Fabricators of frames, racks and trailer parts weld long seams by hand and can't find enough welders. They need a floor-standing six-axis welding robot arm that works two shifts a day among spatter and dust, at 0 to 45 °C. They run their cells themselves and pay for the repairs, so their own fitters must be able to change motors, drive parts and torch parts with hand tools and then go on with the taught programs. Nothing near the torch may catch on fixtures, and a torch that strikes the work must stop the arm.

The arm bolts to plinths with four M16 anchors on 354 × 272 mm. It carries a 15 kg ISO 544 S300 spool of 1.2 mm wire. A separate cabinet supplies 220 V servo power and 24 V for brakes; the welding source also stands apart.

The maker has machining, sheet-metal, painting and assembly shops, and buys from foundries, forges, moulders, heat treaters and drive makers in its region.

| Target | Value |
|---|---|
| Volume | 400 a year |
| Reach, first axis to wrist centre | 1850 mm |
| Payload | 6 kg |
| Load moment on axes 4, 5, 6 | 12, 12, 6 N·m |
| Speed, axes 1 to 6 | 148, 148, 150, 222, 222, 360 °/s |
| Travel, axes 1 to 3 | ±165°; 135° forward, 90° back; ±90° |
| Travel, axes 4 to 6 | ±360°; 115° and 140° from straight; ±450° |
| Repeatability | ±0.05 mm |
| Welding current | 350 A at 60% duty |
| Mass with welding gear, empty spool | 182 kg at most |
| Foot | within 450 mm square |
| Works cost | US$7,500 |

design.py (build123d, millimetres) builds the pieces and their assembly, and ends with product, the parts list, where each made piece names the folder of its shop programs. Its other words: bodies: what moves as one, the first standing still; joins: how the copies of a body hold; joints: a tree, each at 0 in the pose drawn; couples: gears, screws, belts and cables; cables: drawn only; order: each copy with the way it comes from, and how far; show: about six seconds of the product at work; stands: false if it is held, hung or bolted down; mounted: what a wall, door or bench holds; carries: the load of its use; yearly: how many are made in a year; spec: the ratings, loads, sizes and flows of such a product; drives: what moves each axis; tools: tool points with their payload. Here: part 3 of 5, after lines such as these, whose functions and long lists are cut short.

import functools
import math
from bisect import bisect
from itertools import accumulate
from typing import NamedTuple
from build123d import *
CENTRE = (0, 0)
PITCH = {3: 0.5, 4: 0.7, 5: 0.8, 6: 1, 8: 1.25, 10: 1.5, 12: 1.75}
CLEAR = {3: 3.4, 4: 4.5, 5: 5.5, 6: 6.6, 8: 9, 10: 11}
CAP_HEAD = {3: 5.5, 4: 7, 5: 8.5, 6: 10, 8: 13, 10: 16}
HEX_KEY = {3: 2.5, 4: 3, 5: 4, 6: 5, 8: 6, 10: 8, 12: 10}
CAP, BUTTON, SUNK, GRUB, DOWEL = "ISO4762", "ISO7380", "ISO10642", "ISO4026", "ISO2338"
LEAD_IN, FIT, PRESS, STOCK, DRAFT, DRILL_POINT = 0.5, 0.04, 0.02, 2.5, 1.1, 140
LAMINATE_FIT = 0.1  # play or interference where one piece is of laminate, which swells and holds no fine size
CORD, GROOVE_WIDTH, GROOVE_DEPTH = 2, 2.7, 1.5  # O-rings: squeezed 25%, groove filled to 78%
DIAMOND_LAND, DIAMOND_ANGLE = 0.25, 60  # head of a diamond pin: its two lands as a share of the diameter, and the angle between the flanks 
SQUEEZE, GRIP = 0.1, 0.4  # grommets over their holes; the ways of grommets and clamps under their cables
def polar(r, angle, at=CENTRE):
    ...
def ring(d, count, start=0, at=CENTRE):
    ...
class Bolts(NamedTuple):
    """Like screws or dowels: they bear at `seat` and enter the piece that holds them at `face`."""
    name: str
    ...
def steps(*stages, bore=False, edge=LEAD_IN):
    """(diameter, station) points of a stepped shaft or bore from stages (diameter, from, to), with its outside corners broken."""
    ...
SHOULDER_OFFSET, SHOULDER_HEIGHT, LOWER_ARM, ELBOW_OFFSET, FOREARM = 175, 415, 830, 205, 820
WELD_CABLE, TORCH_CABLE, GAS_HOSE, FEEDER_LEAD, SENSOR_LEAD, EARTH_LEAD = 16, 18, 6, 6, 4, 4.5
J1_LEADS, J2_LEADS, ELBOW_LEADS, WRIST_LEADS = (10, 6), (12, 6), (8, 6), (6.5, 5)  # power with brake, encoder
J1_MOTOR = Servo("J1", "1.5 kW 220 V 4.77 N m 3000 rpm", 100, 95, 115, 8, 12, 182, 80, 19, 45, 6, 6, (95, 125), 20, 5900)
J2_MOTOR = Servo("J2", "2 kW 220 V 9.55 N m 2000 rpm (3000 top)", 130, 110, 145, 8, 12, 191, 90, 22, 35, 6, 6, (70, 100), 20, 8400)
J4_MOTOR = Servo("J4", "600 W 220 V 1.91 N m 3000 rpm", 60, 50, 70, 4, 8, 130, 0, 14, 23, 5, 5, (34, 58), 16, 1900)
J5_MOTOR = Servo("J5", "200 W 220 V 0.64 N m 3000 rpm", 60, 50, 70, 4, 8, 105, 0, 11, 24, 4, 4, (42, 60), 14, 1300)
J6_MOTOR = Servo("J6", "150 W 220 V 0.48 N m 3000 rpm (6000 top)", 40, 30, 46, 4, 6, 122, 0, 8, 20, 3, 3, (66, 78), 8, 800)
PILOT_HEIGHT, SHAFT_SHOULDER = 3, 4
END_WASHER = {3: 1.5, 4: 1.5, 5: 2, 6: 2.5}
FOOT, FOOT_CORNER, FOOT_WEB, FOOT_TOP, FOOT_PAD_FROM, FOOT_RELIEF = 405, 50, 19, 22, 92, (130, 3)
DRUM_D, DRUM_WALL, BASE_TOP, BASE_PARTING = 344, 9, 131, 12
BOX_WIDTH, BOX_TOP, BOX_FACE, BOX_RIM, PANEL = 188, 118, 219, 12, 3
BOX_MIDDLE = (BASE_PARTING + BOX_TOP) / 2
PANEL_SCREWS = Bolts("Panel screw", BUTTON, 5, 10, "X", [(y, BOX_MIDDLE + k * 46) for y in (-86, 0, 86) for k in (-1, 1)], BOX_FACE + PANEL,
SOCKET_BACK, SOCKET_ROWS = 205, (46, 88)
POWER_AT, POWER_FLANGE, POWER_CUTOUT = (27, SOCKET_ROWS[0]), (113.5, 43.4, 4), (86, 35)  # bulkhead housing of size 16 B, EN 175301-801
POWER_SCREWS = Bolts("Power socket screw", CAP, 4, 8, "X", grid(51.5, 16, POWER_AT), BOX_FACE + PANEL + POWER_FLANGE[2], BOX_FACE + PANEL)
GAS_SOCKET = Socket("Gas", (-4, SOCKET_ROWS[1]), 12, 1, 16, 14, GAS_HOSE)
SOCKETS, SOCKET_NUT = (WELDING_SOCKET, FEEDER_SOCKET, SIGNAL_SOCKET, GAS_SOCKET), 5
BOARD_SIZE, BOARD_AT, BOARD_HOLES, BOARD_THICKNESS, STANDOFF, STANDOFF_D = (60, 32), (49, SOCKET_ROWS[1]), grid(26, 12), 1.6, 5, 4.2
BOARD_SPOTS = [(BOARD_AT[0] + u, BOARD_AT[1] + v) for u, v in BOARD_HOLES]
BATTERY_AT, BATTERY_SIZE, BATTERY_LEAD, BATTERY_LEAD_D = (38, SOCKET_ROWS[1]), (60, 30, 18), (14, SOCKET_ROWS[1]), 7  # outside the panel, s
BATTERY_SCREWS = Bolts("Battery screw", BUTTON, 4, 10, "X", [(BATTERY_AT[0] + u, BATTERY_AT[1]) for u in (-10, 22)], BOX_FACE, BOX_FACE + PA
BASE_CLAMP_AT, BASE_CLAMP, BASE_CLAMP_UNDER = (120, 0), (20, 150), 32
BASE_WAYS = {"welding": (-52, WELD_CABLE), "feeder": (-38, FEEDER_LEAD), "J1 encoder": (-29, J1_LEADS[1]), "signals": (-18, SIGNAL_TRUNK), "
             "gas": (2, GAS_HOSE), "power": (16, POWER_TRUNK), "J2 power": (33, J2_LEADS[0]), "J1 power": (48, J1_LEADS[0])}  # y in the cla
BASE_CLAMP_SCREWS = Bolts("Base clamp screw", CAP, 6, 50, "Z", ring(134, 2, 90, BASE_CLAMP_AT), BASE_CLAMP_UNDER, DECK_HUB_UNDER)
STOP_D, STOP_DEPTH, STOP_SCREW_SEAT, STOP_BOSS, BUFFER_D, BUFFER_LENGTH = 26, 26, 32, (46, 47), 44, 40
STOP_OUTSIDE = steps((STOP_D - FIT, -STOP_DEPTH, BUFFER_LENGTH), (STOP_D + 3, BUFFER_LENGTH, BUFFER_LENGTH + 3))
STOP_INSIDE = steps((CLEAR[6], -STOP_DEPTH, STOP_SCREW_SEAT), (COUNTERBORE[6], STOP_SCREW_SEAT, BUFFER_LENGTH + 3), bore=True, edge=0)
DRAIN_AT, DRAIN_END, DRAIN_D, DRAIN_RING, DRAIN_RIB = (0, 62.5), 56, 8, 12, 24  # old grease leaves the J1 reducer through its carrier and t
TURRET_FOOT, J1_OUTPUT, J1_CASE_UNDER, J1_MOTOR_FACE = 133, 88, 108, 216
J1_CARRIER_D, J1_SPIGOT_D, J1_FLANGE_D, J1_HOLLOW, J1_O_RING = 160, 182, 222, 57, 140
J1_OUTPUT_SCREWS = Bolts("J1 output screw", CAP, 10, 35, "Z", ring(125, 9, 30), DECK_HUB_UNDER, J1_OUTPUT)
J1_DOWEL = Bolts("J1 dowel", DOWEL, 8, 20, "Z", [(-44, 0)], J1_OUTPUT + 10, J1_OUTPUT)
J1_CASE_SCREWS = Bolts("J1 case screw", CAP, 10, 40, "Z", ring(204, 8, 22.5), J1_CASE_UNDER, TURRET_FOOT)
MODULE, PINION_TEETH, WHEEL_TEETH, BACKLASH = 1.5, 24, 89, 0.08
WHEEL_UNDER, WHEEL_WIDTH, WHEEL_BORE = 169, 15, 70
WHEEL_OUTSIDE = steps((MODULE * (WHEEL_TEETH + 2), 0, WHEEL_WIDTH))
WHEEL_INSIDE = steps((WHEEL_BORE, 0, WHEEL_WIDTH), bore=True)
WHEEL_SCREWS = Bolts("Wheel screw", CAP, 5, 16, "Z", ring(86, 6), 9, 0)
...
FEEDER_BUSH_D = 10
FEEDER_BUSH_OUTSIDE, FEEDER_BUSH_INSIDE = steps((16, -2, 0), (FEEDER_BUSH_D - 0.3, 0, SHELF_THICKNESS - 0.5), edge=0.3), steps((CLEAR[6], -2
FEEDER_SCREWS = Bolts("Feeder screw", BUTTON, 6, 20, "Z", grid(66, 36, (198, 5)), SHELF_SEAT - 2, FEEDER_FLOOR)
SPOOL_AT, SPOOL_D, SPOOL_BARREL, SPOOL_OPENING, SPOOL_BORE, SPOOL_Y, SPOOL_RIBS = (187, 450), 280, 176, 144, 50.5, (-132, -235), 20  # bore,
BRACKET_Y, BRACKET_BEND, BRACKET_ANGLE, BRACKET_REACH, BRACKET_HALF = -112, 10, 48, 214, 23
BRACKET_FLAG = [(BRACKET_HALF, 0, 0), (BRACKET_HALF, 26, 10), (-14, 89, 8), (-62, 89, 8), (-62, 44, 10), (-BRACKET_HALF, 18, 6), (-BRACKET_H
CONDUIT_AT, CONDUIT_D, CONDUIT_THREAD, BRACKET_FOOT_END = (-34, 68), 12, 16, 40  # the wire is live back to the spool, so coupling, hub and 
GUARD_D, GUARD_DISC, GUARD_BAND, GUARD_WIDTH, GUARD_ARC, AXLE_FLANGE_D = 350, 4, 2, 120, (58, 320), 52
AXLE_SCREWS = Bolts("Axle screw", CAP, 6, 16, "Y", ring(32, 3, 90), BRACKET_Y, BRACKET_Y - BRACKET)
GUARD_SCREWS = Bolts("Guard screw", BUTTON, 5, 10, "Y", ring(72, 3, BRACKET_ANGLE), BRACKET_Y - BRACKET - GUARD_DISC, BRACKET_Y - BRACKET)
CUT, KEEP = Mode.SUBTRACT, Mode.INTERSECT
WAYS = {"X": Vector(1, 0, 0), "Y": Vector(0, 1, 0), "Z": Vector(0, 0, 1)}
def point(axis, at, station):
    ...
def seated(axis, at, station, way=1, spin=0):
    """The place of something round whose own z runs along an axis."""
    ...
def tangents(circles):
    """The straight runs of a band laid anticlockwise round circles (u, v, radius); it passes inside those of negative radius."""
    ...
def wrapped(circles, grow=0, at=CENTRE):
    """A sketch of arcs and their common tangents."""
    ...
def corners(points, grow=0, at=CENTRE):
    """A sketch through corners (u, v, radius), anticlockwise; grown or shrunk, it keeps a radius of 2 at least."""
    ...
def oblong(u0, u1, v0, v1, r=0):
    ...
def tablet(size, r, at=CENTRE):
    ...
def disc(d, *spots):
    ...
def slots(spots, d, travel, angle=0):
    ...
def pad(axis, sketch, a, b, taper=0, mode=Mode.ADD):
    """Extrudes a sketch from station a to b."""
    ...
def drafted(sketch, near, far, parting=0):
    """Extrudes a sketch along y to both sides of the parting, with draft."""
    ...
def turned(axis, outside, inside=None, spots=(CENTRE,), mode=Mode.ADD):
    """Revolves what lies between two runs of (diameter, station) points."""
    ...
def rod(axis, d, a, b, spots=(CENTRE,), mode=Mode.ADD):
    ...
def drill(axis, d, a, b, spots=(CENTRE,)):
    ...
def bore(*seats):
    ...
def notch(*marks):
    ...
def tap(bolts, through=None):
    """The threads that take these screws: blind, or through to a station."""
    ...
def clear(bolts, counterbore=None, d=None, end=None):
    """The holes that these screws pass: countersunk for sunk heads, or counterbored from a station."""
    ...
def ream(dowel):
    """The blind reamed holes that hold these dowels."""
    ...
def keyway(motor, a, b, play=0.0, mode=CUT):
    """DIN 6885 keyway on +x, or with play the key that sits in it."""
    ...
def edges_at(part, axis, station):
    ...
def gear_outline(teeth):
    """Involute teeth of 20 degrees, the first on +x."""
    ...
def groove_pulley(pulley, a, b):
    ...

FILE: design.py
@functools.cache
def forearm_body():
    grow = FOREARM_SIDE * math.tan(math.radians(DRAFT))
    with BuildPart() as forearm:
        drafted(wrapped(FOREARM_OUTLINE, grow), -FOREARM_SIDE - STOCK, FOREARM_SIDE + STOCK)
        drafted(wrapped(KEEL), -CASE_FLOOR, CASE_FLOOR)
        for at in KEEL_BOSSES:
            turned("Y", [(9, -CASE_FLOOR - 12), (16, -CASE_FLOOR + 2), (18.4, 0), (16, CASE_FLOOR - 2), (9, CASE_FLOOR + 12)], spots=[at])
        drafted(oblong(*HUMP_PAD[:2], 100, HUMP_PAD[2] + 1, 3), -HUMP_PAD[3], HUMP_PAD[3])
        turned("X", [(2 * CHANNEL, FOREARM_FLANGE[0] - STOCK), (FOREARM_FLANGE_D - 4, FOREARM_FLANGE[0]), (FOREARM_FLANGE_D, FOREARM_FLANGE[0] + 2), (FOREARM_FLANGE_D, FOREARM_FLANGE[1] + STOCK)])
    return forearm.part


def side_case(wall):
    """The inside of a side case or its cover, with the bosses of the cover's screws."""
    with BuildSketch() as sketch:
        add(wrapped(FOREARM_OUTLINE, -wall))
        add(disc(13, *SIDE_COVER_SPOTS), mode=CUT)
    return sketch.sketch


@functools.cache
def forearm_room():
    seat = FOREARM_FLANGE[0] - STOCK
    with BuildPart() as room:
        with BuildPart():  # the fork, and the channel that is open below
            pad("Z", oblong(-100, TINE_END, *TINE_GAP, 5), -150, 150)
            turned("Y", [(2 * CHEEK_R + 12, TINE_GAP[0] - 1), (2 * CHEEK_R, TINE_BOSS_FACE)], mode=CUT)
            pad("Z", oblong(TINE_END - 10, ROOF_FROM, -CHANNEL, CHANNEL), -150, 150)
            with BuildPart():
                pad("Y", wrapped(FOREARM_OUTLINE, -FOREARM_WALL), -CHANNEL, CHANNEL)
                pad("Y", oblong(TINE_END, 2 * FOOT, -150, 40), -CHANNEL, CHANNEL)
                pad("Y", oblong(TINE_END, seat, -200, 200), -CHANNEL, CHANNEL, mode=KEEP)
            pad("Y", tablet((J5_PLATE[0], J5_PLATE[1] - 6), 6, J5_MOTOR_AT), -CHANNEL - 1, -CHANNEL + 4, mode=CUT)
        for way in (-1, 1):
            with BuildPart():
                pad("Y", side_case(FOREARM_WALL), way * CASE_FLOOR, way * (FOREARM_SIDE + 10))
                pad("Y", oblong(-100, TINE_END + FOREARM_WALL, -200, 200), 0, TINE_FLOORS[way > 0], mode=CUT)
                rod("X", FOREARM_FLANGE_D - 12, FOREARM_FLANGE[0], 2 * FOOT, mode=CUT)
                if way > 0:
                    rod("Y", 2 * CHEEK_R - 2, 0, J5_BEARING_SEAT.mouth, mode=CUT)
        rod("Y", J5_SPIGOT_D - 6, -FOREARM_SIDE, 0)
        rod("Y", J5_FLANGE_ROOM.d - 6, -FOREARM_SIDE, J5_SEAT - STOCK)
        rod("Y", J5_BEARING[1] - 6, 0, J5_BEARING_SEAT.mouth + 1)
        pad("Y", tablet(J5_WINDOW, 4, J5_MOTOR_AT), -CASE_FLOOR - 1, 0)
        pad("Y", tablet((J5_WINDOW[0], J5_WINDOW[1] + 16), 4, (J5_MOTOR_AT[0], J5_MOTOR_AT[1] - 8)), 0, CASE_FLOOR + 1)
        pad("Y", oblong(196, 276, 16, 44, 10), 0, CASE_FLOOR + 1)  # way for the J6 leads
        rod("X", J4_TUBE_D - 10, seat - 1, FOREARM_FLANGE[1] + 10)
    return room.part


def j5_plate_seat():
    return tablet((J5_PLATE[0] + SLOT_TRAVEL + 2, J5_PLATE[1] + 2), 8, J5_MOTOR_AT)

def make_forearm():
    everywhere = tablet((4 * FOOT, 4 * FOOT), 0)
    with BuildPart() as forearm:
        add(forearm_body())
        add(forearm_room(), mode=CUT)
        for way, screws in ((-1, NEAR_COVER_SCREWS), (1, FAR_COVER_SCREWS)):
            pad("Y", everywhere, way * FOREARM_SIDE, way * (FOREARM_SIDE + 5), mode=CUT)
            tap(screws)
        drill("Y", VENT_D, -FOREARM_SIDE, FOREARM_SIDE, FOREARM_VENTS)
        # J4 flange
        pad("X", everywhere, FOREARM_FLANGE[1], FOREARM_FLANGE[1] + 5, mode=CUT)
        bore(FOREARM_PILOT_SEAT, FOREARM_TUBE_SEAT)
        drill("X", J4_TUBE_BORE, FOREARM_FLANGE[0] - 5, FOREARM_TUBE_SEAT.floor)
        pad("Z", oblong(FOREARM_FLANGE[0] - 24, FOREARM_FLANGE[0], 1 - CHANNEL, CHANNEL - 1, 10), -100, FLANGE_SEAT_TOP, mode=CUT)
        clear(FOREARM_SCREWS)
        ream(FOREARM_DOWEL)
        # J5
        bore(J5_FLANGE_ROOM, J5_CASE_SEAT, J5_BEARING_SEAT)
        tap(J5_CASE_SCREWS, TINE_BOSS_FACE + 1)
        pad("Y", j5_plate_seat(), J5_MOTOR_FACE, -CASE_FLOOR - 1, mode=CUT)
        tap(J5_PLATE_SCREWS, -CHANNEL + 5)
        notch(J4_MARKS[1], J5_MARKS[0])
    return forearm.part


@functools.cache
def side_cover_body(way):
    with BuildPart() as cover:
        for end in (FOREARM_SIDE - 2, SIDE_COVER_FACES[way]):
            pad("Y", wrapped(FOREARM_OUTLINE, 0.2), way * SIDE_COVER_FLOORS[way], way * end, 2)
        fillet(edges_at(cover, "Y", way * SIDE_COVER_FACES[way]), 2)
    return cover.part


@functools.cache
def side_cover_room(way):
    with BuildPart() as room:
        pad("Y", side_case(FOREARM_WALL - 1.5), way * (FOREARM_SIDE - 2), way * SIDE_COVER_FLOORS[way], 3)
    return room.part


def side_cover(way, screws):
    with BuildPart() as cover:
        add(side_cover_body(way))
        add(side_cover_room(way), mode=CUT)
        pad("Y", tablet((4 * FOOT, 4 * FOOT), 0), way * FOREARM_SIDE, way * (FOREARM_SIDE - 5), mode=CUT)
        clear(screws)
    return cover.part


def make_near_cover():
    return side_cover(-1, NEAR_COVER_SCREWS)


def make_far_cover():
    return side_cover(1, FAR_COVER_SCREWS)


@functools.cache
def wrist_body():
    with BuildPart() as wrist:
        drafted(wrapped([(0, 0, CHEEK_R + 1), (-NECK_HALF - 10, -60, -9), (-NECK_HALF + 2, HOUSING[0] - 10, 3), (NECK_HALF - 2, HOUSING[0] - 10, 3), (NECK_HALF + 10, -60, -9)]),
                CHEEK_NEAR - STOCK, CHEEK_FAR + STOCK)
        pad("Y", oblong(TOWER[0] - 1, TOWER[1] + 1, 0, TOWER_TOP + 10), 0, CHEEK_FAR + STOCK, DRAFT)
        pad("Z", tablet((FOOT, FOOT), 0), HOUSING[0] - STOCK, TOWER_TOP + STOCK, mode=KEEP)
    return wrist.part


@functools.cache
def wrist_room():
    half, y = J6_MOTOR.flange / 2 + 2, J6_MOTOR_AT[1]
    with BuildPart() as room:
        pad("X", oblong(*WRIST_SLOT, BRIDGE_TOP, 100, 4), -100, 100)
        pad("Z", oblong(-half, half, y - half - 0.5, y + half, 3), -100, 100)
        pad("Z", oblong(0, half + 8, y - 12, y + 7, 3), -16, 100)  # way for the motor's sockets
        rod("Y", WRIST_WINDOW_D, 0, CHEEK_FAR + 10)
        rod("Y", WRIST_SEATS[0].d - 6, CHEEK_NEAR - 10, WRIST_SEATS[0].floor - STOCK)
    return room.part


def make_wrist():
    everywhere = tablet((FOOT, FOOT), 0)
    with BuildPart() as wrist:
        add(wrist_body())
        add(wrist_room(), mode=CUT)
        pad("Y", everywhere, CHEEK_NEAR, CHEEK_FAR, mode=KEEP)
        pad("Z", everywhere, HOUSING[0], TOWER_TOP, mode=KEEP)
        bore(*WRIST_SEATS)
        clear(J5_OUTPUT_SCREWS, WRIST_SLOT[0] + 1)
        ream(J5_DOWEL)
        tap(STUB_SCREWS)
        drill("Z", WRIST_HOLE_D, HOUSING[0], BRIDGE_TOP + 6, [WRIST_HOLE_AT])
        tap(HOUSING_SCREWS)
        ream(HOUSING_DOWELS)
        tap(WRIST_CAP_SCREWS)
        notch(J5_MARKS[1])
    return wrist.part


# ---------------------------------------------------------------- turned and milled pieces

def make_j1_tube():
    with BuildPart() as tube:
        turned("Z", J1_TUBE_OUTSIDE, J1_TUBE_INSIDE)
    return tube.part


def make_stop_pin():
    with BuildPart() as pin:
        turned("Z", STOP_OUTSIDE, STOP_INSIDE)
    return pin.part


def make_j1_wheel():
    with BuildPart() as wheel:
        turned("Z", [(d - 0.002, z) for d, z in WHEEL_OUTSIDE], WHEEL_INSIDE)
        pad("Z", gear_outline(WHEEL_TEETH), 0, WHEEL_WIDTH, mode=KEEP)
        clear(WHEEL_SCREWS, WHEEL_WIDTH)
    return wheel.part


def make_j1_pinion():
    with BuildPart() as pinion:
        turned("Z", [(d - 0.002, z) for d, z in PINION_OUTSIDE], PINION_INSIDE)
        pad("Z", gear_outline(PINION_TEETH), 0, PINION_FACE[1], mode=KEEP)
        keyway(J1_MOTOR, 0, PINION_FACE[1])
    return pinion.part


def keyed_pulley(pulley, outside, inside, motor):
    with BuildPart() as wheel:
        turned("Z", outside, inside)
        groove_pulley(pulley, *teeth_span(pulley, outside))
        keyway(motor, 0, outside[-1][1])
    return wheel.part


def teeth_span(pulley, outside):
    stations = [z for d, z in outside if abs(d - pulley.d) < 1]
    return min(stations), max(stations)


def make_j4_motor_pulley():
    return keyed_pulley(J4_PULLEYS[0], J4_PINION_OUTSIDE, J4_PINION_INSIDE, J4_MOTOR)


def make_j5_motor_pulley():
    return keyed_pulley(J5_PULLEYS[0], J5_PINION_OUTSIDE, J5_PINION_INSIDE, J5_MOTOR)


def make_j5_pulley():
    return keyed_pulley(J5_PULLEYS[1], J5_PULLEY_OUTSIDE, J5_PULLEY_INSIDE, J5_MOTOR)


def make_j6_motor_pulley():
    return keyed_pulley(J6_PULLEYS[0], J6_PINION_OUTSIDE, J6_PINION_INSIDE, J6_MOTOR)


def make_j4_pulley():
    with BuildPart() as pulley:
        turned("Z", J4_PULLEY_OUTSIDE, J4_PULLEY_INSIDE)
        groove_pulley(J4_PULLEYS[1], *J4_TEETH)
        clear(J4_PULLEY_SCREWS._replace(axis="Z"))
    return pulley.part


def make_j6_pulley():
    with BuildPart() as pulley:
        turned("Z", J6_PULLEY_OUTSIDE, J6_PULLEY_INSIDE)
        groove_pulley(J6_PULLEYS[1], *J6_TEETH)
        with Locations(*[Plane((*polar(J6_SHAFT_D / 2 + 3, a), J6_GRUB_HEIGHT), z_dir=(*polar(1, a), 0)) for a in J6_GRUB_ANGLES]):
            Cylinder(2, 10, mode=CUT)
    return pulley.part


def make_j4_shaft():
    with BuildPart() as shaft:
        turned("Z", J4_SHAFT_OUTSIDE, J4_SHAFT_INSIDE)
        clear(J4_SHAFT_SCREWS._replace(axis="Z"))
        tap(J4_PULLEY_SCREWS._replace(axis="Z"))
    return shaft.part


def make_j4_tube():
    with BuildPart() as tube:
        turned("Z", [(J4_TUBE_D, FOREARM_TUBE_SEAT.floor), (J4_TUBE_D, FOREARM + J4_TUBE_END)], [(J4_TUBE_BORE, z) for z in (FOREARM_TUBE_SEAT.floor, FOREARM + J4_TUBE_END)])
    return tube.part


def make_stub_shaft():
    with BuildPart() as stub:
        turned("Z", STUB_OUTSIDE, STUB_INSIDE)
        clear(STUB_SCREWS._replace(axis="Z"), STUB_END + 2, 7.5)
    return stub.part


def make_stub_sleeve():
    with BuildPart() as sleeve:
        turned("Z", SLEEVE_OUTSIDE, SLEEVE_INSIDE)
    return sleeve.part


def make_stub_spacer():
    with BuildPart() as spacer:
        turned("Z", SPACER_OUTSIDE, SPACER_INSIDE)
    return spacer.part


def make_tool_flange():
    with BuildPart() as flange:
        turned("Z", FLANGE_OUTSIDE, FLANGE_INSIDE)
        clear(FLANGE_SCREWS, TOOL_FACE)
        tap(INSULATOR_SCREWS, J6_OUTPUT)
        drill("Z", FLANGE_DOWEL.size, TOOL_FACE, J6_OUTPUT, FLANGE_DOWEL.spots)
        notch(J6_MARKS[1])
    return flange.part


def make_j6_tube():
    with BuildPart() as tube:
        turned("Z", J6_TUBE_OUTSIDE, J6_TUBE_INSIDE)
    return tube.part


def make_torch_insulator():
    with BuildPart() as insulator:
        turned("Z", INSULATOR_OUTSIDE, INSULATOR_INSIDE)
        clear(INSULATOR_SCREWS, INSULATOR_UNDER)
        tap(SENSOR_SCREWS, TOOL_FACE)
        drill("Z", FLANGE_DOWEL.size + LAMINATE_FIT, TOOL_FACE, INSULATOR_UNDER, FLANGE_DOWEL.spots)
        ream(SENSOR_DOWEL)
        for angle in INSULATOR_NOTCH_ANGLES:
            pad("Z", slots([polar(INSULATOR_NOTCH[1] + 5, angle)], INSULATOR_NOTCH[0], 10, angle), INSULATOR_UNDER, TOOL_FACE, mode=CUT)
    return insulator.part


def housing_outline():
    """Round, with a flat land under each cheek of the wrist."""
    half, near, far = HOUSING_FACET
    lands = [(half - 4, far - 4, 4), (-half + 4, far - 4, 4), (-half + 4, near + 4, 4), (half - 4, near + 4, 4)]
    return wrapped([(0, 0, HOUSING_D / 2), lands[0], lands[1], (0, 0, HOUSING_D / 2), lands[2], lands[3]])


def j6_motor_slots():
    inward, outward = J6_TRAVEL
    slot = lambda spots, d: slots([(x, y + (outward - inward) / 2) for x, y in spots], d, inward + outward, 90)
    return slot([J6_MOTOR_AT], J6_MOTOR.pilot + 0.2), slot(J6_MOTOR_SCREWS.spots, CLEAR[4])


def belt_window():
    return oblong(*BELT_WINDOW, 3)


def make_output_housing():
    (half, step), far = HOUSING_STEP, HOUSING_FACET[2]
    with BuildPart() as housing:
        pad("Z", housing_outline(), *HOUSING)
        for way in (-1, 1):
            pad("Z", oblong(way * half, way * HOUSING_D, -HOUSING_D, HOUSING_D), HOUSING[0], step, mode=CUT)
        bore(J6_CASE_SEAT)
        drill("Z", J6_LOBE_D, HOUSING[1], HOUSING_DECK, [J6_MOTOR_AT])
        drill("Z", CABLE_HOLE_D, HOUSING[0], HOUSING_DECK)
        for sketch in j6_motor_slots():
            pad("Z", sketch, HOUSING[0], HOUSING_DECK, mode=CUT)
        clear(HOUSING_SCREWS)
        drill("Z", HOUSING_DOWELS.size, HOUSING[0], HOUSING_DECK, HOUSING_DOWELS.spots[:1])
        pad("Z", slots(HOUSING_DOWELS.spots[1:], *HOUSING_SLOT), HOUSING[0], HOUSING_DECK, mode=CUT)
        tap(J6_CASE_SCREWS)
        pad("Y", oblong(-HOUSING_D, HOUSING_D, BELT_LID[2] - 0.3, BELT_LID[3] + 0.3), far, BELT_LID_SCREWS.face, mode=CUT)
        pad("Y", belt_window(), far, J6_MOTOR_AT[1], mode=CUT)
        tap(BELT_LID_SCREWS)
        notch(J6_MARKS[0])
    return housing.part


def wrist_cap_outline():
    return oblong(*TOWER, WRIST_SLOT[1], CHEEK_FAR, 6)


def make_wrist_cap():
    with BuildPart() as cap:
        pad("Z", wrist_cap_outline(), TOWER_TOP, TOWER_TOP + WRIST_CAP)
        chamfer(edges_at(cap, "Z", TOWER_TOP + WRIST_CAP), WRIST_CAP_EDGE)
        clear(WRIST_CAP_SCREWS)
    return cap.part


def clamp_outline():
    return wrapped([(0, 0, CLAMP_D / 2), (14, -CLAMP_LUG[1] / 2 - 5, -5), (CLAMP_LUG[0] - 2, 2 - CLAMP_LUG[1] / 2, 2), (CLAMP_LUG[0] - 2, CLAMP_LUG[1] / 2 - 2, 2), (14, CLAMP_LUG[1] / 2 + 5, -5)])


def make_neck_clamp():
    with BuildPart() as clamp:
        pad("Z", clamp_outline(), *CLAMP)
        drill("Z", NECK_D, *CLAMP)
        pad("Z", oblong(0, CLAMP_LUG[0] + 1, -CLAMP_SLIT / 2, CLAMP_SLIT / 2), *CLAMP, mode=CUT)
        clear(CLAMP_SCREWS, end=0)
        tap(CLAMP_SCREWS, -CLAMP_LUG[1] / 2 - 1)
    return clamp.part


def neck_end():
    """The place of the neck's threaded end; its z points at the work."""
    x, z = polar(NECK_RUN, NECK_ANGLE - 90, polar(NECK_RADIUS, 180 + NECK_ANGLE, (NECK_RADIUS, NECK_TOP - NECK_STRAIGHT)))
    return Pos(x, 0, z) * Rot(0, 180 - NECK_ANGLE, 0)


def neck_tube(outside, inside, top):
    """One of the neck's three layers, which are slid into each other straight and bent as one."""
    with BuildPart() as tube:
        with BuildLine(Plane.XZ) as path:
            straight = Line((0, top), (0, NECK_TOP - NECK_STRAIGHT))
            bend = JernArc(straight @ 1, straight % 1, NECK_RADIUS, NECK_ANGLE)
            PolarLine(bend @ 1, NECK_RUN, NECK_ANGLE - 90)
        with BuildSketch(Plane.XY.offset(top)):
            Circle(outside / 2)
            Circle(inside / 2, mode=CUT)
        sweep(path=path.line)
    return tube.part


def neck_key(play=0):
    return slots([(0, NECK_TOP)], NECK_KEY - play, NECK_KEY, 90)


def make_torch_neck():
    with BuildPart() as neck:
        add(neck_tube(NECK_D, NECK_BORE, NECK_TOP))
        pad("Y", neck_key(), NECK_D / 2, NECK_BORE / 2 - 1, mode=CUT)
    return neck.part


def make_neck_conductor():
    with BuildPart() as conductor:
        add(neck_tube(CONDUCTOR_D, CONDUCTOR_D - 2 * CONDUCTOR_WALL, CONDUCTOR_TOP))
        with Locations(neck_end()):  # M10 x 1 for the tip holder
            Cylinder(TIP_THREAD / 2, 24, mode=CUT)
    return conductor.part


# ---------------------------------------------------------------- sheet pieces: each flat is a sketch, with its screws

def plate(axis, sketch, a, b, *screws):
    with BuildPart() as piece:
        pad(axis, sketch, a, b)
        for bolts in screws:
            clear(bolts)
    return piece.part


def pierced(outline, *openings):
    with BuildSketch() as sketch:
        add(outline)
        for opening in openings:
            add(opening, mode=CUT)
    return sketch.sketch


def tapped_plate(axis, sketch, a, b, threads, *screws):
    with BuildPart() as piece:
        add(plate(axis, sketch, a, b, *screws))
        drill(axis, threads.size, a, b, threads.spots)
    return piece.part


def panel_flat():
    return pierced(tablet((BOX_WIDTH - 2, BOX_TOP - BASE_PARTING - 2), 5, (0, BOX_MIDDLE)), tablet(POWER_CUTOUT, 2, POWER_AT), disc(BATTERY_LEAD_D, BATTERY_LEAD),
                   *[disc(socket.thread + 0.4, socket.at) for socket in SOCKETS])


def make_connector_panel():
    return tapped_plate("X", pierced(panel_flat(), disc(STANDOFF_D, *BOARD_SPOTS)), BOX_FACE, BOX_FACE + PANEL, POWER_SCREWS, PANEL_SCREWS, BATTERY_SCREWS)


def load_ring_flat(size):
    return pierced(disc(size[0]), disc(size[1]))


def make_j2_load_ring():
    return plate("Y", load_ring_flat(J2_LOAD_RING), ARM_FLOOR, ARM_FLOOR + LOAD_RING, J2_OUTPUT_SCREWS)


def make_j3_load_ring():
    return plate("Y", load_ring_flat(J3_LOAD_RING), ARM_FLOOR, ARM_FLOOR + LOAD_RING, J3_OUTPUT_SCREWS)


def clip_thread(clip):
    return CLIP_SCREWS._replace(spots=[CLIP_SCREWS.spots[clip]])


def arm_cap_flat():
    return pierced(disc(ARM_CAP_D), disc(GROMMET_D))


def make_arm_cap():
    return tapped_plate("Y", arm_cap_flat(), ARM_BACK, ARM_BACK + LID, clip_thread(0), ARM_CAP_SCREWS._replace(spots=ARM_CAP_SCREWS.spots[:4]))


def arm_lid_flat():
    return tablet(ARM_LID, 34, ARM_WINDOW_AT)


def make_arm_lid():
    return tapped_plate("Y", arm_lid_flat(), ARM_BACK, ARM_BACK + LID, clip_thread(1), ARM_LID_SCREWS)


def junction_lid_flat():
    return corners(JUNCTION_LID)


def make_junction_lid():
    return plate("Y", junction_lid_flat(), JUNCTION_NEAR, JUNCTION_NEAR - LID, JUNCTION_SCREWS)


def drive_lid_flat():
    side, half = BELT_CASE[1:]
    return pierced(wrapped([(0, 0, BARREL_D / 2), (-71, half + 7, -8), (side + 5, half - 9, 5), (side + 5, 9 - half, 5), (-71, -half - 7, -8)]), disc(TORCH_COUPLING_PILOT + 0.4))


def make_drive_lid():
    return tapped_plate("X", drive_lid_flat(), BARREL_REAR, BARREL_REAR + LID, TORCH_COUPLING_SCREWS, DRIVE_LID_SCREWS)


def lead_guard_flat():
    return pierced(disc(LEAD_GUARD_D), disc(LEAD_GUARD_MOUTH), oblong(-LEAD_GUARD_D, LEAD_GUARD_D, -LEAD_GUARD_D, LEAD_GUARD_UNDER))


def make_lead_guard():
    return plate("X", lead_guard_flat(), *LEAD_GUARD, LEAD_GUARD_SCREWS)


def belt_lid_flat():
    return oblong(*BELT_LID, 3)


def make_belt_lid():
    return plate("Y", belt_lid_flat(), BELT_LID_SCREWS.face, BELT_LID_SCREWS.seat, BELT_LID_SCREWS)


def j6_nut_flat():  # it slides in past the motor's pulley
    (x1, y1), (x0, y0), half = *J6_MOTOR_SCREWS.spots, J6_NUT_WIDTH / 2
    return wrapped([(x1, y1, half), (x0, y1, half), (x0, y0, half), (x0 + 2 * half, y1 - 2 * half, -half)])


def make_j6_nut_plate():
    return tapped_plate("Z", j6_nut_flat(), HOUSING_DECK, HOUSING_DECK - J6_NUT_THICKNESS, J6_MOTOR_SCREWS)

def motor_plate_flat(size, screws, motor, at):
    return pierced(tablet(size, 8, at), disc(motor.pilot + 0.2, at), slots(screws.spots, CLEAR[screws.size], SLOT_TRAVEL))


def motor_plate(flat, screws):
    with BuildPart() as piece:
        pad(screws.axis, flat, screws.face, screws.face + screws.way * MOTOR_PLATE)
        tap(screws, screws.face + screws.way * MOTOR_PLATE)
    return piece.part


def make_j4_motor_plate():
    return motor_plate(motor_plate_flat(J4_PLATE, J4_PLATE_SCREWS, J4_MOTOR, J4_MOTOR_AT), J4_MOTOR_SCREWS)


def make_j5_motor_plate():
    return motor_plate(motor_plate_flat(J5_PLATE, J5_PLATE_SCREWS, J5_MOTOR, J5_MOTOR_AT), J5_MOTOR_SCREWS)


def shelf_flat():
    return pierced(oblong(*SHELF, 20), disc(FEEDER_BUSH_D, *FEEDER_SCREWS.spots))


def make_feeder_shelf():
    return plate("Z", shelf_flat(), SHELF_SEAT, SHELF_SEAT + SHELF_THICKNESS, SHELF_SCREWS)


def feeder_pad_flat():
    return pierced(oblong(*FEEDER_BASE, 6), disc(CLEAR[FEEDER_SCREWS.size], *FEEDER_SCREWS.spots))


def make_feeder_insulator():
    return plate("Z", feeder_pad_flat(), FEEDER_FLOOR - FEEDER_PAD, FEEDER_FLOOR)


def make_feeder_bush():  # keeps the feeder's screws off the shelf
    with BuildPart() as bush:
        turned("Z", FEEDER_BUSH_OUTSIDE, FEEDER_BUSH_INSIDE)
    return bush.part


def bracket_blade():
    """The spool bracket between its two bends, about the spool's axis."""
    x, low, high = BRACKET_FACE + BRACKET + BRACKET_BEND - SPOOL_AT[0], *(z - SPOOL_AT[1] for z in BRACKET_FOOT)
    arm = lambda along, across: polar(across, BRACKET_ANGLE + 90, polar(along, BRACKET_ANGLE))
    return corners([(x, low, 0), (x + 36, low, 14), (x + 60, high, 40), (52, -8, 30), (*arm(70, -BRACKET_HALF), 30), (*arm(BRACKET_REACH, -BRACKET_HALF), 0), (*arm(BRACKET_REACH, BRACKET_HALF), 0),
                    (*arm(52, BRACKET_HALF), 10), (-22, 56, 30), (-60, -4, 30), (x + 6, -90, 30), (x + 6, high, 3), (x, high, 0)])


def flag_plane():
    """The outer face of the bracket's flag: x across the arm, y out from the bend, z along the arm."""
    x, z = polar(BRACKET_REACH + BRACKET_BEND + BRACKET, BRACKET_ANGLE)
    across, along = polar(1, BRACKET_ANGLE + 90), polar(1, BRACKET_ANGLE)
    return Plane((x, BRACKET_Y - BRACKET - BRACKET_BEND, z), x_dir=(across[0], 0, across[1]), z_dir=(along[0], 0, along[1]))


def make_spool_bracket():
    x, low, high = BRACKET_FACE - SPOOL_AT[0], *(z - SPOOL_AT[1] for z in BRACKET_FOOT)
    with BuildPart() as bracket:
        pad("Y", bracket_blade(), BRACKET_Y, BRACKET_Y - BRACKET)
        with BuildSketch(Plane.YZ.offset(x)) as foot:
            add(corners([(BRACKET_Y + BRACKET_BEND, low, 0), (BRACKET_FOOT_END, low, 8), (BRACKET_FOOT_END, high, 8), (BRACKET_Y + BRACKET_BEND, high, 0)]))
        extrude(amount=BRACKET)
        with BuildSketch(Plane.XZ.offset(-BRACKET_Y - BRACKET_BEND)):
            add(oblong(x, x + BRACKET, low, high))
        revolve(axis=Axis((x + BRACKET + BRACKET_BEND, BRACKET_Y + BRACKET_BEND, 0), (0, 0, 1)), revolution_arc=90)
        flag = flag_plane()
        with BuildSketch(flag):
            add(corners(BRACKET_FLAG))
            add(disc(CONDUIT_THREAD + 0.4, CONDUIT_AT), mode=CUT)
        extrude(amount=-BRACKET)
        with BuildSketch(Plane(flag.origin, x_dir=flag.x_dir, z_dir=(0, 1, 0))):
            add(oblong(-BRACKET_HALF, BRACKET_HALF, -BRACKET, 0))
        revolve(axis=Axis(flag.origin - flag.z_dir * (BRACKET + BRACKET_BEND), flag.x_dir), revolution_arc=90)
        clear(BRACKET_SCREWS.shifted(0, -SPOOL_AT[1])._replace(seat=x + BRACKET, face=x))
        clear(AXLE_SCREWS)
        tap(GUARD_SCREWS, BRACKET_Y)
    return bracket.part


def make_guard_disc():
    return plate("Y", pierced(disc(GUARD_D), disc(AXLE_FLANGE_D + 2)), GUARD_SCREWS.face, GUARD_SCREWS.seat, GUARD_SCREWS)


def make_guard_band():
    start, end = GUARD_ARC
    with BuildPart() as band:
        with BuildSketch(Plane((0, GUARD_SCREWS.face, 0), x_dir=(polar(1, start)[0], 0, polar(1, start)[1]), z_dir=(polar(1, start + 90)[0], 0, polar(1, start + 90)[1]))):
            add(oblong(GUARD_D / 2 + 0.05, GUARD_D / 2 + 0.05 + GUARD_BAND, 0, -GUARD_WIDTH))
        revolve(axis=Axis((0, 0, 0), (0, -1, 0)), revolution_arc=end - start)
    return band.part


def make_battery_board():
    return plate("Z", pierced(tablet(BOARD_SIZE, 0), disc(3.2, *BOARD_HOLES)), 0, BOARD_THICKNESS)


# ---------------------------------------------------------------- standard parts

@functools.cache
def make_screw(kind, size, length):
    """Its origin is the middle of the face that bears; the shank points to -z. A dowel stands on z = 0."""
    tip = [(size - 1.2 * PITCH[size], -length), (size, -length + 0.6 * PITCH[size])]
    top, key = {CAP: (size, HEX_KEY[size]), BUTTON: (0.55 * size, 0.6 * size), SUNK: (0, 0.6 * size), GRUB: (0, size / 2), DOWEL: (0, 0)}[kind]
    with BuildPart() as screw:
        if kind == CAP:
            turned("Z", tip + [(size, 0), (CAP_HEAD[size], 0), (CAP_HEAD[size], 0.9 * top), (CAP_HEAD[size] - 0.2 * size, top)])
        elif kind == BUTTON:
            turned("Z", tip + [(size, 0), (1.9 * size, 0), (1.9 * size, 0.15 * top), (1.6 * size, 0.55 * top), (0.8 * size, top)])
        elif kind == SUNK:
            turned("Z", tip + [(size, -0.62 * size), (2.24 * size, 0)])
        elif kind == GRUB:
            turned("Z", tip + [(size, 0)])
        else:
            turned("Z", steps((size, 0, length), edge=size / 10))
        if key:
            with BuildSketch(Plane.XY.offset(top)):
                RegularPolygon(key / 2, 6, major_radius=False)
            extrude(amount=-0.45 * size, mode=CUT)
    return screw.part


def screws(bolts, place=Location()):
    way = bolts.way if bolts.kind == DOWEL else -bolts.way
    return [place * seated(bolts.axis, at, bolts.seat, way) * make_screw(bolts.kind, bolts.size, bolts.length) for at in bolts.spots]


def make_diamond_pin(dowel):
    """It stands on its head, which bears on two lands along y and is relieved along x; the round shank, p6 in H7, is pressed in and cannot turn."""
    head_d, head, land = dowel.size - FIT, abs(dowel.face - dowel.seat), DIAMOND_LAND * dowel.size
    slope = math.tan(math.radians(DIAMOND_ANGLE / 2))
    across = land + slope * math.sqrt(head_d ** 2 - land ** 2)
    with BuildPart() as pin:
        turned("Z", steps((head_d, 0, head), (dowel.size + PRESS, head, dowel.length), edge=dowel.size / 10))
        with BuildSketch():
            Circle(dowel.size)
            Polygon((across / 2, 0), (0, across / 2 / slope), (-across / 2, 0), (0, -across / 2 / slope), align=None, mode=CUT)
        extrude(amount=head, mode=CUT)
    return pin.part


def diamond_pins(dowel, place=Location()):
    """Each is pressed in with its relief toward the joint's axis: the pilot centres the joint, and the pin only clocks it."""
    return [place * Plane(point(dowel.axis, at, dowel.seat), x_dir=point(dowel.axis, at, 0), z_dir=WAYS[dowel.axis] * dowel.way).location * make_diamond_pin(dowel) for at in dowel.spots]


@functools.cache
def make_ring(bore_d, outside, width):
    with BuildPart() as piece:
        turned("Z", [(outside, 0), (outside, width)], [(bore_d, 0), (bore_d, width)])
    return piece.part


def make_bearing_ring(size, outer):
    """One ring of a sealed thin-section ball bearing; the balls are left out."""
    bore_d, outside, width = size
    parting = bore_d + 0.32 * (outside - bore_d)
    with BuildPart() as piece:
        if outer:
            turned("Z", steps((outside, 0, width), edge=0.5), steps((outside - 6, 0, 1), (parting + 0.1, 1, width - 1), (outside - 6, width - 1, width), bore=True, edge=0))
        else:
            turned("Z", steps((parting, 0, width), edge=0), steps((bore_d, 0, width), bore=True, edge=0.5))
    return piece.part


def make_lip_seal(shaft, outside, width):
    """DIN 3760; its lip is drawn a little into the shaft."""
    with BuildPart() as seal:
        turned("Z", [(outside - 0.6, 0), (outside, 0.6), (outside, width)], [(shaft + 3, 0), (shaft + 1.5, width / 2), (shaft - 0.2, width - 1.5), (shaft + 2, width), (shaft + 5, width),
                                                                              (shaft + 5, 2), (outside - 3, 2), (outside - 3, width)])
    return seal.part


@functools.cache
def make_o_ring(bore_d):
    with BuildPart() as o_ring:
        Torus((bore_d + CORD) / 2, CORD / 2)
    return o_ring.part


@functools.cache
def make_buffer():
    with BuildPart() as buffer:
        turned("Z", steps((BUFFER_D, 0, BUFFER_LENGTH), edge=1), steps((STOP_D, 0, BUFFER_LENGTH), bore=True))
    return buffer.part


def beaded(hole, wall):
    return [(hole - 1, -wall - 4), (hole + 2, -wall - 1.5), (hole + 2, -wall - 0.5), (hole + SQUEEZE, -wall - 0.5), (hole + SQUEEZE, 0)]


def make_grommet(wall, lines):
    """Split rubber entry that grips the harness; its bead snaps behind the wall."""
    with BuildPart() as grommet:
        turned("Z", beaded(GROMMET_D, wall) + [(GROMMET_D + 8, 0), (GROMMET_D + 8, 2), (GROMMET_D + 2, 5)])
        for name in lines:
            drill("Z", BASE_WAYS[name][1] - GRIP, -wall - 4, 5, [GROMMET_WAYS[name]])
    return grommet.part


def make_tube_grommet():
    """Split rubber plug that holds the torch cable and the wrist's leads where they leave the J4 tube."""
    face, d = FOREARM_FLANGE[0], J4_TUBE_BORE
    with BuildPart() as grommet:
        turned("X", [(d + 4, face - 3), (d + 6, face), (d + SQUEEZE, face), (d + SQUEEZE, face + 7), (d - 2, face + 9)])
        for lead, at in zip((TORCH_CABLE, *WRIST_LEADS * 2), [CENTRE] + IN_J4_TUBE):
            drill("X", lead - GRIP, face - 3, face + 9, [at])
    return grommet.part


@functools.cache
def make_bush(lead):
    with BuildPart() as bush:
        turned("Z", beaded(BUSH_D, ELBOW_WALL) + [(BUSH_D + 4, 0), (BUSH_D + 3, 2)], [(lead - GRIP, -ELBOW_WALL - 4), (lead - GRIP, 2)])
    return bush.part


def make_harness_clamp(a, b):
    """One half of the clamp; shut, its ways are tighter than their cables."""
    with BuildPart() as clamp:
        pad("Y", tablet(HARNESS_CLAMP, 5, ARM_WINDOW_AT), a, b)
        for name, across in ARM_WAYS.items():
            drill("Z", BASE_WAYS[name][1] - GRIP, 0, LOWER_ARM, [(ARM_WINDOW_AT[0] + across, HARNESS_Y)])
        clear(HARNESS_CLAMP_SCREWS)
    return clamp.part


def make_base_clamp(a, b):
    with BuildPart() as clamp:
        pad("Z", tablet(BASE_CLAMP, 5, BASE_CLAMP_AT), a, b)
        for y, d in BASE_WAYS.values():
            drill("X", d - GRIP, 0, BOX_FACE, [(y, SOCKET_ROWS[0])])
        clear(BASE_CLAMP_SCREWS)
    return clamp.part


def make_cable_clip():
    """Rubber-lined P-clip; it lies on z = 0 with its foot toward +x, and the cable runs along y."""
    middle = CLIP_BAND + WELD_CABLE / 2
    with BuildPart() as clip:
        rod("Y", 2 * middle, -CLIP_WIDTH / 2, CLIP_WIDTH / 2, [(0, middle)])
        pad("Z", corners([(0, -CLIP_WIDTH / 2, 0), (CLIP_REACH + 7, -CLIP_WIDTH / 2, 6), (CLIP_REACH + 7, CLIP_WIDTH / 2, 6), (0, CLIP_WIDTH / 2, 0)]), 0, CLIP_BAND)
        drill("Y", WELD_CABLE - GRIP, -CLIP_WIDTH, CLIP_WIDTH, [(0, middle)])
        drill("Z", CLEAR[CLIP_SCREWS.size], 0, CLIP_BAND, [(CLIP_REACH, 0)])
    return clip.part


def make_socket(socket):
    """z = 0 is the panel's outer face. The contacts are left out"""
    depth = SOCKET_BACK - BOX_FACE - PANEL
    with BuildPart() as shell:
        turned("Z", steps((socket.thread - 2, depth, -12), (socket.thread, -12, 0), (socket.flange, 0, 3), (socket.flange - 4, 3, 11)))
        drill("Z", socket.mouth, depth if socket is GAS_SOCKET else -6, 11)
        if socket is not GAS_SOCKET:
            pad("Z", oblong(0, socket.mouth / 2 + 1.5, -1.5, 1.5), 0, 11, mode=CUT)  # keyway
    return shell.part


def make_power_socket():
    """Housing with four modules: 40 A contacts for J1, for J2, and 16 A contacts for the other motors and for the brakes."""
    face, (length, width) = BOX_FACE + PANEL, POWER_CUTOUT
    with BuildPart() as socket:
        pad("X", tablet(POWER_FLANGE[:2], 4, POWER_AT), face, POWER_SCREWS.seat)
        pad("X", tablet((length + 7, POWER_FLANGE[1]), 4, POWER_AT), face, face + 26)
        pad("X", tablet((length - 1, width - 1), 3, POWER_AT), face, SOCKET_BACK)
        pad("X", tablet(POWER_CUTOUT, 3, POWER_AT), face + 14, face + 26, mode=CUT)
        for module, (d, rows) in enumerate(((4, 2), (4, 2), (2.5, 4), (2.5, 3))):
            with Locations(seated("X", (POWER_AT[0] + 20 * module - 30, POWER_AT[1]), face + 14)):
                with GridLocations(8 if d > 3 else 4.8, 26 / rows, 2 if d > 3 else 4, rows):
                    Cylinder(d / 2, 16)
        clear(POWER_SCREWS)
    return socket.part


@functools.cache
def make_jam_nut(thread, across, height):
    with BuildPart() as nut:
        with BuildSketch():
            RegularPolygon(across / 2, 6, major_radius=False)
            Circle(thread / 2, mode=CUT)
        extrude(amount=height)
    return nut.part


def make_battery_pack():
    with BuildPart() as pack:
        pad("X", tablet(BATTERY_SIZE[:2], 5, BATTERY_AT), BATTERY_SCREWS.face, BATTERY_SCREWS.face + BATTERY_SIZE[2])
        tap(BATTERY_SCREWS)
    return pack.part


def make_plug_block():
    """Block of keyed round sockets that splits the two trunks into the leads of J3 to J6 and the sensor: nine look up, two to the rear."""
    top, rear = BLOCK[5], BLOCK[1]
    with BuildPart() as block:
        pad("Z", oblong(*BLOCK[:4], 3), *BLOCK[4:])
        for axis, face, d, spots in (("Z", top, 12, [*J4_SOCKETS, SENSOR_SOCKET, *WRIST_SOCKETS]), ("Z", top, 22, TRUNK_SOCKETS.values()), ("X", rear, 12, J3_LEAD_HOLES)):
            turned(axis, [(d, face), (d, face + BLOCK_COLLAR)], [(d - 3, face), (d - 3, face + BLOCK_COLLAR)], spots)
        tap(BLOCK_SCREWS)
    return block.part


def make_belt(pulleys, centres, width):
    """Closed HTD belt round a large pulley at the origin and a small one on +x; it has teeth on its free runs only."""
    small, large = pulleys
    circles = [(0, 0, large.d / 2), (centres, 0, small.d / 2)]
    with BuildPart() as belt:
        pad("Z", pierced(wrapped(circles, 0.33 * small.pitch), wrapped(circles)), 0, width)
        spots = [tuple(Vector(a) + (Vector(b) - Vector(a)).normalized() * s)[:2] for a, b, _ in tangents(circles)
                 for s in range(12 if small.pitch == 5 else 9, int(math.dist(a, b)) - 2 * small.pitch - 1, small.pitch)]
        rod("Z", 0.56 * small.pitch, 0, width, spots)
    return belt.part


# ---------------------------------------------------------------- servo motors: the flange's face is z = 0, the shaft points to +z, the sockets to +y

def motor_section(motor, notched):
    half, screw = motor.flange / 2, motor.circle / 2 / math.sqrt(2)
    notch = screw - CAP_HEAD[motor.screw] / 2 - 0.6 if notched else None
    quarter = [(half, notch, 1), (notch, notch, CAP_HEAD[motor.screw] / 2), (notch, half, 1)] if notched else [(half, half, half - screw + 1)]
    return corners([(*polar(math.hypot(u, v), math.degrees(math.atan2(v, u)) + turn), r) for turn in (0, 90, 180, 270) for u, v, r in quarter])


def motor_stations(motor):
    """Where the stator, the brake and the encoder end."""
    return -round(0.6 * motor.length), -round(0.8 * motor.length), -motor.length


def add_sockets(motor, a, b):
    for back in motor.plugs:
        if a >= -back > b:
            width = min(motor.plug, 0.9 * abs(motor.plugs[1] - motor.plugs[0]))
            pad("Y", tablet((motor.plug + 4, width), 1.5, (0, -back)), motor.flange / 2, motor.flange / 2 + motor.plug)


def make_stator(motor):
    end = motor_stations(motor)[0]
    with BuildPart() as stator:
        pad("Z", motor_section(motor, False), 0, -motor.plate)
        pad("Z", motor_section(motor, True), -motor.plate, end)
        turned("Z", [(motor.pilot - FIT, 0), (motor.pilot - FIT, PILOT_HEIGHT - LEAD_IN), (motor.pilot - 1, PILOT_HEIGHT)])
        add_sockets(motor, 0, end)
        turned("Z", steps((motor.shaft + 4.1, PILOT_HEIGHT, -motor.plate - 4), (0.55 * motor.flange + 0.6, -motor.plate - 4, end + 6), (motor.shaft + 0.1, end + 6, end), edge=0), mode=CUT)
        drill("Z", CLEAR[motor.screw], 0, -motor.plate, ring(motor.circle, 2 if motor is J6_MOTOR else 4, 45))
    return stator.part


def end_screw(motor, seat):
    """The screw in the end of a keyed shaft; with the washer under it, it draws the hub onto the shaft's shoulder."""
    kind = BUTTON if motor is J5_MOTOR else CAP
    return Bolts(f"{motor.name} end screw", kind, motor.end_screw, {3: 8, 4: 10, 5: 12, 6: 16}[motor.end_screw], "Z", [CENTRE], seat + END_WASHER[motor.end_screw], motor.reach)


def add_shaft_end(motor, shoulder):
    turned("Z", [(motor.shaft - 0.02, shoulder), (motor.shaft - 0.02, motor.reach - LEAD_IN), (motor.shaft - 1, motor.reach)])
    keyway(motor, shoulder + 1, motor.reach - 1, 0.02, Mode.ADD)
    drill("Z", motor.end_screw, motor.reach, motor.reach - 3 * motor.end_screw)


def make_rotor(motor):
    stator, brake, _ = motor_stations(motor)
    with BuildPart() as rotor:
        turned("Z", steps((motor.shaft + 4, SHAFT_SHOULDER, -motor.plate - 4.1), (0.55 * motor.flange, -motor.plate - 4.1, stator + 6.1), (motor.shaft, stator + 6.1, stator - 4),
                          (0.6 * motor.flange, stator - 4, stator - 8), (motor.shaft, stator - 8, brake - 4), (0.5 * motor.flange, brake - 4, brake - 6), edge=0))
        add_shaft_end(motor, SHAFT_SHOULDER)
    return rotor.part


def make_brake(motor):
    start, end, _ = motor_stations(motor)
    with BuildPart() as brake:
        pad("Z", motor_section(motor, True), start, end)
        add_sockets(motor, start, end)
        turned("Z", steps((0.6 * motor.flange + 2, start, start - 8.2), (motor.shaft + 1, start - 8.2, end), edge=0), mode=CUT)
    return brake.part


def make_encoder(motor):
    _, start, end = motor_stations(motor)
    with BuildPart() as encoder:
        pad("Z", disc(motor.cap) if motor.cap else motor_section(motor, True), start, end)
        chamfer(edges_at(encoder, "Z", end), 0.8)
        drill("Z", 0.7 * min(motor.flange, motor.cap or motor.flange) + 6 * bool(motor.cap) + 4 * (motor is J2_MOTOR), start, end + 4)
    return encoder.part


# ---------------------------------------------------------------- reducers; their inner teeth are left out

def add_spur_gears(axis, d, centres, back, front, carrier):
    for at in ring(2 * centres, 3, 60):
        turned(axis, steps((d / 3, carrier, front), (d, front, back), (d / 3, back, back + math.copysign(1.5, back - front)), edge=0), spots=[at])


def grooved(spigot, start, middle, end):
    """Stages of a spigot with the groove of its O-ring."""
    way = math.copysign(GROOVE_WIDTH / 2, end - start)
    return (spigot - FIT, start, middle - way), (spigot - 2 * GROOVE_DEPTH, middle - way, middle + way), (spigot - FIT, middle + way, end)


def make_j1_case():
    with BuildPart() as case:
        turned("Z", steps((J1_SPIGOT_D, 100, J1_CASE_UNDER), (J1_FLANGE_D, J1_CASE_UNDER, TURRET_FOOT), *grooved(J1_SPIGOT_D, TURRET_FOOT, J1_O_RING, 146)),
               steps((J1_CARRIER_D + 0.1, 100, 115), (150.1, 115, 130), (J1_CARRIER_D + 0.1, 130, 146), edge=0))
        clear(J1_CASE_SCREWS)
    return case.part


def make_j1_carrier():
    with BuildPart() as carrier:
        turned("Z", steps((J1_CARRIER_D - FIT, J1_OUTPUT, 114.95), (150, 114.95, 130.05), (J1_CARRIER_D, 130.05, 150)),
               steps((J1_HOLLOW, J1_OUTPUT, 139.95), (62.1, 139.95, 150), edge=0))
        add_spur_gears("Z", 49, 57, 160, 151, 150)
        tap(J1_OUTPUT_SCREWS)
        drill("Z", J1_DOWEL.size, J1_OUTPUT, J1_DOWEL.seat + 1, J1_DOWEL.spots)
        drill("Z", DRAIN_D, J1_OUTPUT, 150, [DRAIN_AT])
    return carrier.part


def make_j1_centre_gear():
    with BuildPart() as gear:
        turned("Z", steps((62, 140, 150.5), (64.6, 150.5, 162), (98, 162, WHEEL_UNDER), (WHEEL_BORE - 0.02, WHEEL_UNDER, J1_BEARING_UNDER), (J1_BEARING[0], J1_BEARING_UNDER, GEAR_ROOF), edge=0.3),
               steps((J1_HOLLOW, 140, GEAR_ROOF), bore=True))
        drill("Z", WHEEL_SCREWS.size, 162, WHEEL_UNDER, WHEEL_SCREWS.spots)
    return gear.part


def make_rv_case(unit, bolts):
    with BuildPart() as case:
        turned("Y", steps(*grooved(unit.spigot, RV_BACK, RV_O_RING, RV_SEAT), (unit.flange, RV_SEAT, RV_FLANGE), (unit.spigot - 2, RV_FLANGE, JOINT_FACE - 2)),
               steps((unit.carrier + 0.1, RV_BACK, 84), (unit.carrier - 9.9, 84, 100), (unit.carrier + 0.1, 100, JOINT_FACE - 2), edge=0))
        clear(bolts)
    return case.part


def make_rv_carrier(unit, bolts, dowel):
    with BuildPart() as carrier:
        turned("Y", steps((unit.carrier, RV_BACK, 83.95), (unit.carrier - 10, 83.95, 100.05), (unit.carrier - FIT, 100.05, RV_OUTPUT)), steps((unit.pinion + 6, RV_BACK, RV_OUTPUT), bore=True))
        add_spur_gears("Y", unit.spur, (unit.spur + unit.pinion) / 2 + 0.2, RV_SPURS[0], RV_SPURS[1] - 1, RV_BACK)
        tap(bolts)
        drill("Y", dowel.size, RV_OUTPUT, dowel.seat - 1, dowel.spots)
    return carrier.part


def make_rv_input_gear(unit, motor):
    """About the motor's face, like the rotor that it is keyed to."""
    hub_end, end = RV_SPURS[0] - 3 - unit.motor_face, RV_SPURS[1] - unit.motor_face
    with BuildPart() as gear:
        turned("Z", steps((unit.hub, SHAFT_SHOULDER, hub_end), (unit.pinion, hub_end, end)), steps((motor.shaft, SHAFT_SHOULDER, motor.reach + 0.5), (CLEAR[6], motor.reach + 0.5, end), bore=True))
        keyway(motor, 0, motor.reach)
    return gear.part


def make_j4_case():
    with BuildPart() as case:
        turned("X", steps((J4_FLANGE_D, J4_FLANGE_FRONT, BARREL_FRONT), (J4_SPIGOT_D - FIT, BARREL_FRONT, -335), (130, -335, -308)),
               steps((130.1, J4_FLANGE_FRONT, -360), (120.1, -360, -350), (130.1, -350, -340), (110.1, -340, -316), (94.1, -316, -308), edge=0))
        clear(J4_CASE_SCREWS, J4_FLANGE_FRONT, 9.5)
    return case.part


def make_j4_output():
    with BuildPart() as output:
        turned("X", steps((J4_OUTPUT_PILOT - FIT, J4_OUTPUT - 4, J4_OUTPUT), (130, J4_OUTPUT, -360.05), (120, -360.05, -349.95), (130, -349.95, -340.05)), steps((J4_HOLLOW, J4_OUTPUT - 4, -340.05), bore=True))
        tap(J4_OUTPUT_THREADS)
        drill("X", FOREARM_DOWEL.size, J4_OUTPUT, J4_OUTPUT + 9, FOREARM_DOWEL.spots)
    return output.part


def make_j4_wave_generator():
    with BuildPart() as generator:
        turned("X", steps((80, -339.9, -332), (110, -332, -316.05), (94, -316.05, J4_INPUT_END), (J4_INPUT_PILOT - FIT, J4_INPUT_END, J4_INPUT_END + 3)),
               steps((J4_HOLLOW, -339.9, J4_INPUT_END + 3), bore=True))
        tap(J4_SHAFT_SCREWS)
    return generator.part


def make_j5_case():
    with BuildPart() as case:
        turned("Y", steps((J5_FLANGE_D, J5_FLANGE_BACK, J5_SEAT), (J5_SPIGOT_D - FIT, J5_SEAT, -29)),
               steps((15.1, J5_FLANGE_BACK, -54), (50.1, -54, -43), (64.1, -43, -34), (J5_OUTPUT_D + 0.1, -34, -29), edge=0))
        clear(J5_CASE_SCREWS)
    return case.part


def make_j5_output():
    with BuildPart() as output:
        turned("Y", steps((64, -42.95, -34.05), (J5_OUTPUT_D - FIT, -34.05, J5_OUTPUT)))
        tap(J5_OUTPUT_SCREWS)
        drill("Y", J5_DOWEL.size, J5_OUTPUT, J5_DOWEL.seat - 1, J5_DOWEL.spots)
    return output.part


def make_j5_wave_generator():
    """About the J5 motor's face, so that both pulleys share their stations."""
    shoulder = J5_PULLEY_OUTSIDE[0][1]
    with BuildPart() as generator:
        turned("Z", steps((50, -6.9, 3.95), (15, 3.95, shoulder), edge=0))
        add_shaft_end(J5_MOTOR, shoulder)
    return generator.part


def make_j6_case():
    with BuildPart() as case:
        turned("Z", steps((J6_FLANGE_D, J6_FLANGE_UNDER, HOUSING[1]), (J6_SPIGOT_D - FIT, HOUSING[1], -115), (84, -115, J6_SHOULDER - 1)),
               steps((J6_OUTPUT_D + 0.1, J6_FLANGE_UNDER, -130), (84.1, -130, -121), (62.1, -121, -107), (38.1, -107, J6_SHOULDER - 1), edge=0))
        clear(J6_CASE_SCREWS, J6_FLANGE_UNDER, J6_SCREW_POCKET)
    return case.part


def make_j6_output():
    with BuildPart() as output:
        turned("Z", steps((J6_OUTPUT_D, J6_OUTPUT, -129.95), (84, -129.95, -121.05)), steps((J6_OUTPUT_PILOT, J6_OUTPUT, J6_OUTPUT + 4), (27.1, J6_OUTPUT + 4, -121.05), bore=True))
        tap(FLANGE_SCREWS)
        drill("Z", FLANGE_DOWEL.size, J6_OUTPUT, FLANGE_DOWEL.seat + 1, FLANGE_DOWEL.spots)
    return output.part

def make_j6_wave_generator():
    with BuildPart() as generator:
        turned("Z", steps((62, -120.9, -107.05), (38, -107.05, J6_SHOULDER), (J6_SHAFT_D - 0.02, J6_SHOULDER, J6_TEETH[0]), edge=0.3), steps((J6_HOLLOW, -120.9, J6_TEETH[0]), bore=True, edge=0.3))
        for angle in J6_GRUB_ANGLES:  # flats for the pulley's set screws
            with Locations(Plane((*polar(J6_FLAT + 2, angle), J6_GRUB_HEIGHT), x_dir=(0, 0, 1), z_dir=(*polar(1, angle), 0))):
                Box(5, 20, 4, mode=CUT)
    return generator.part


# ---------------------------------------------------------------- welding gear

def make_collision_sensor():
    """The socket in its nose is insulated from its body, and grips the neck's conductor with contact springs."""
    pilot, socket, half = SENSOR_PILOT - FIT, CONDUCTOR_D + FIT, GROOVE_WIDTH / 2
    with BuildPart() as sensor:
        turned("Z", [(pilot - 1, INSULATOR_UNDER + 4), (pilot, INSULATOR_UNDER + 3.5), (pilot, INSULATOR_UNDER)] + SENSOR + [(NECK_D, CLAMP[0]), (NECK_D, NECK_TOP)],
               steps((20, INSULATOR_UNDER + 4, -190), (6, -190, CONDUCTOR_TOP + 0.5), (socket, CONDUCTOR_TOP + 0.5, NECK_RING_AT + half), (CONDUCTOR_D + 2 * GROOVE_DEPTH, NECK_RING_AT + half, NECK_RING_AT - half),
                     (socket, NECK_RING_AT - half, NECK_TOP), edge=0))
        pad("Y", neck_key(NECK_KEY_PLAY), NECK_BORE / 2 + 0.05, NECK_D / 2 - 0.3)
        clear(SENSOR_SCREWS, -252)
        drill("Z", SENSOR_DOWEL.size + 0.02, INSULATOR_UNDER, SENSOR_DOWEL.seat - 1, SENSOR_DOWEL.spots)
    return sensor.part


def make_torch_coupling():
    """Takes the welding cable at its side, and gas and wire from the feeder at its rear; the torch cable plugs into its swivel."""
    face, (d, end), (x, reach) = TORCH_COUPLING_SCREWS.face, TORCH_COUPLING_BODY, TORCH_COUPLING_LUG
    nose = BARREL_REAR - 6
    with BuildPart() as coupling:
        turned("X", steps((TORCH_COUPLING_PILOT, nose, face), (56, face, TORCH_COUPLING_SCREWS.seat), (d, TORCH_COUPLING_SCREWS.seat, end)),
               steps((TORCH_CABLE, nose, face + 8), (5, face + 8, end - 8), (CONDUIT_D, end - 8, end), edge=0))
        turned("Y", steps((WELD_CABLE + 8, d / 2 - 6, reach)), [(0, d / 2 - 6), (0, reach - 12), (WELD_CABLE, reach - 12), (WELD_CABLE, reach)], [(x, 0)])
        clear(TORCH_COUPLING_SCREWS)
    return coupling.part
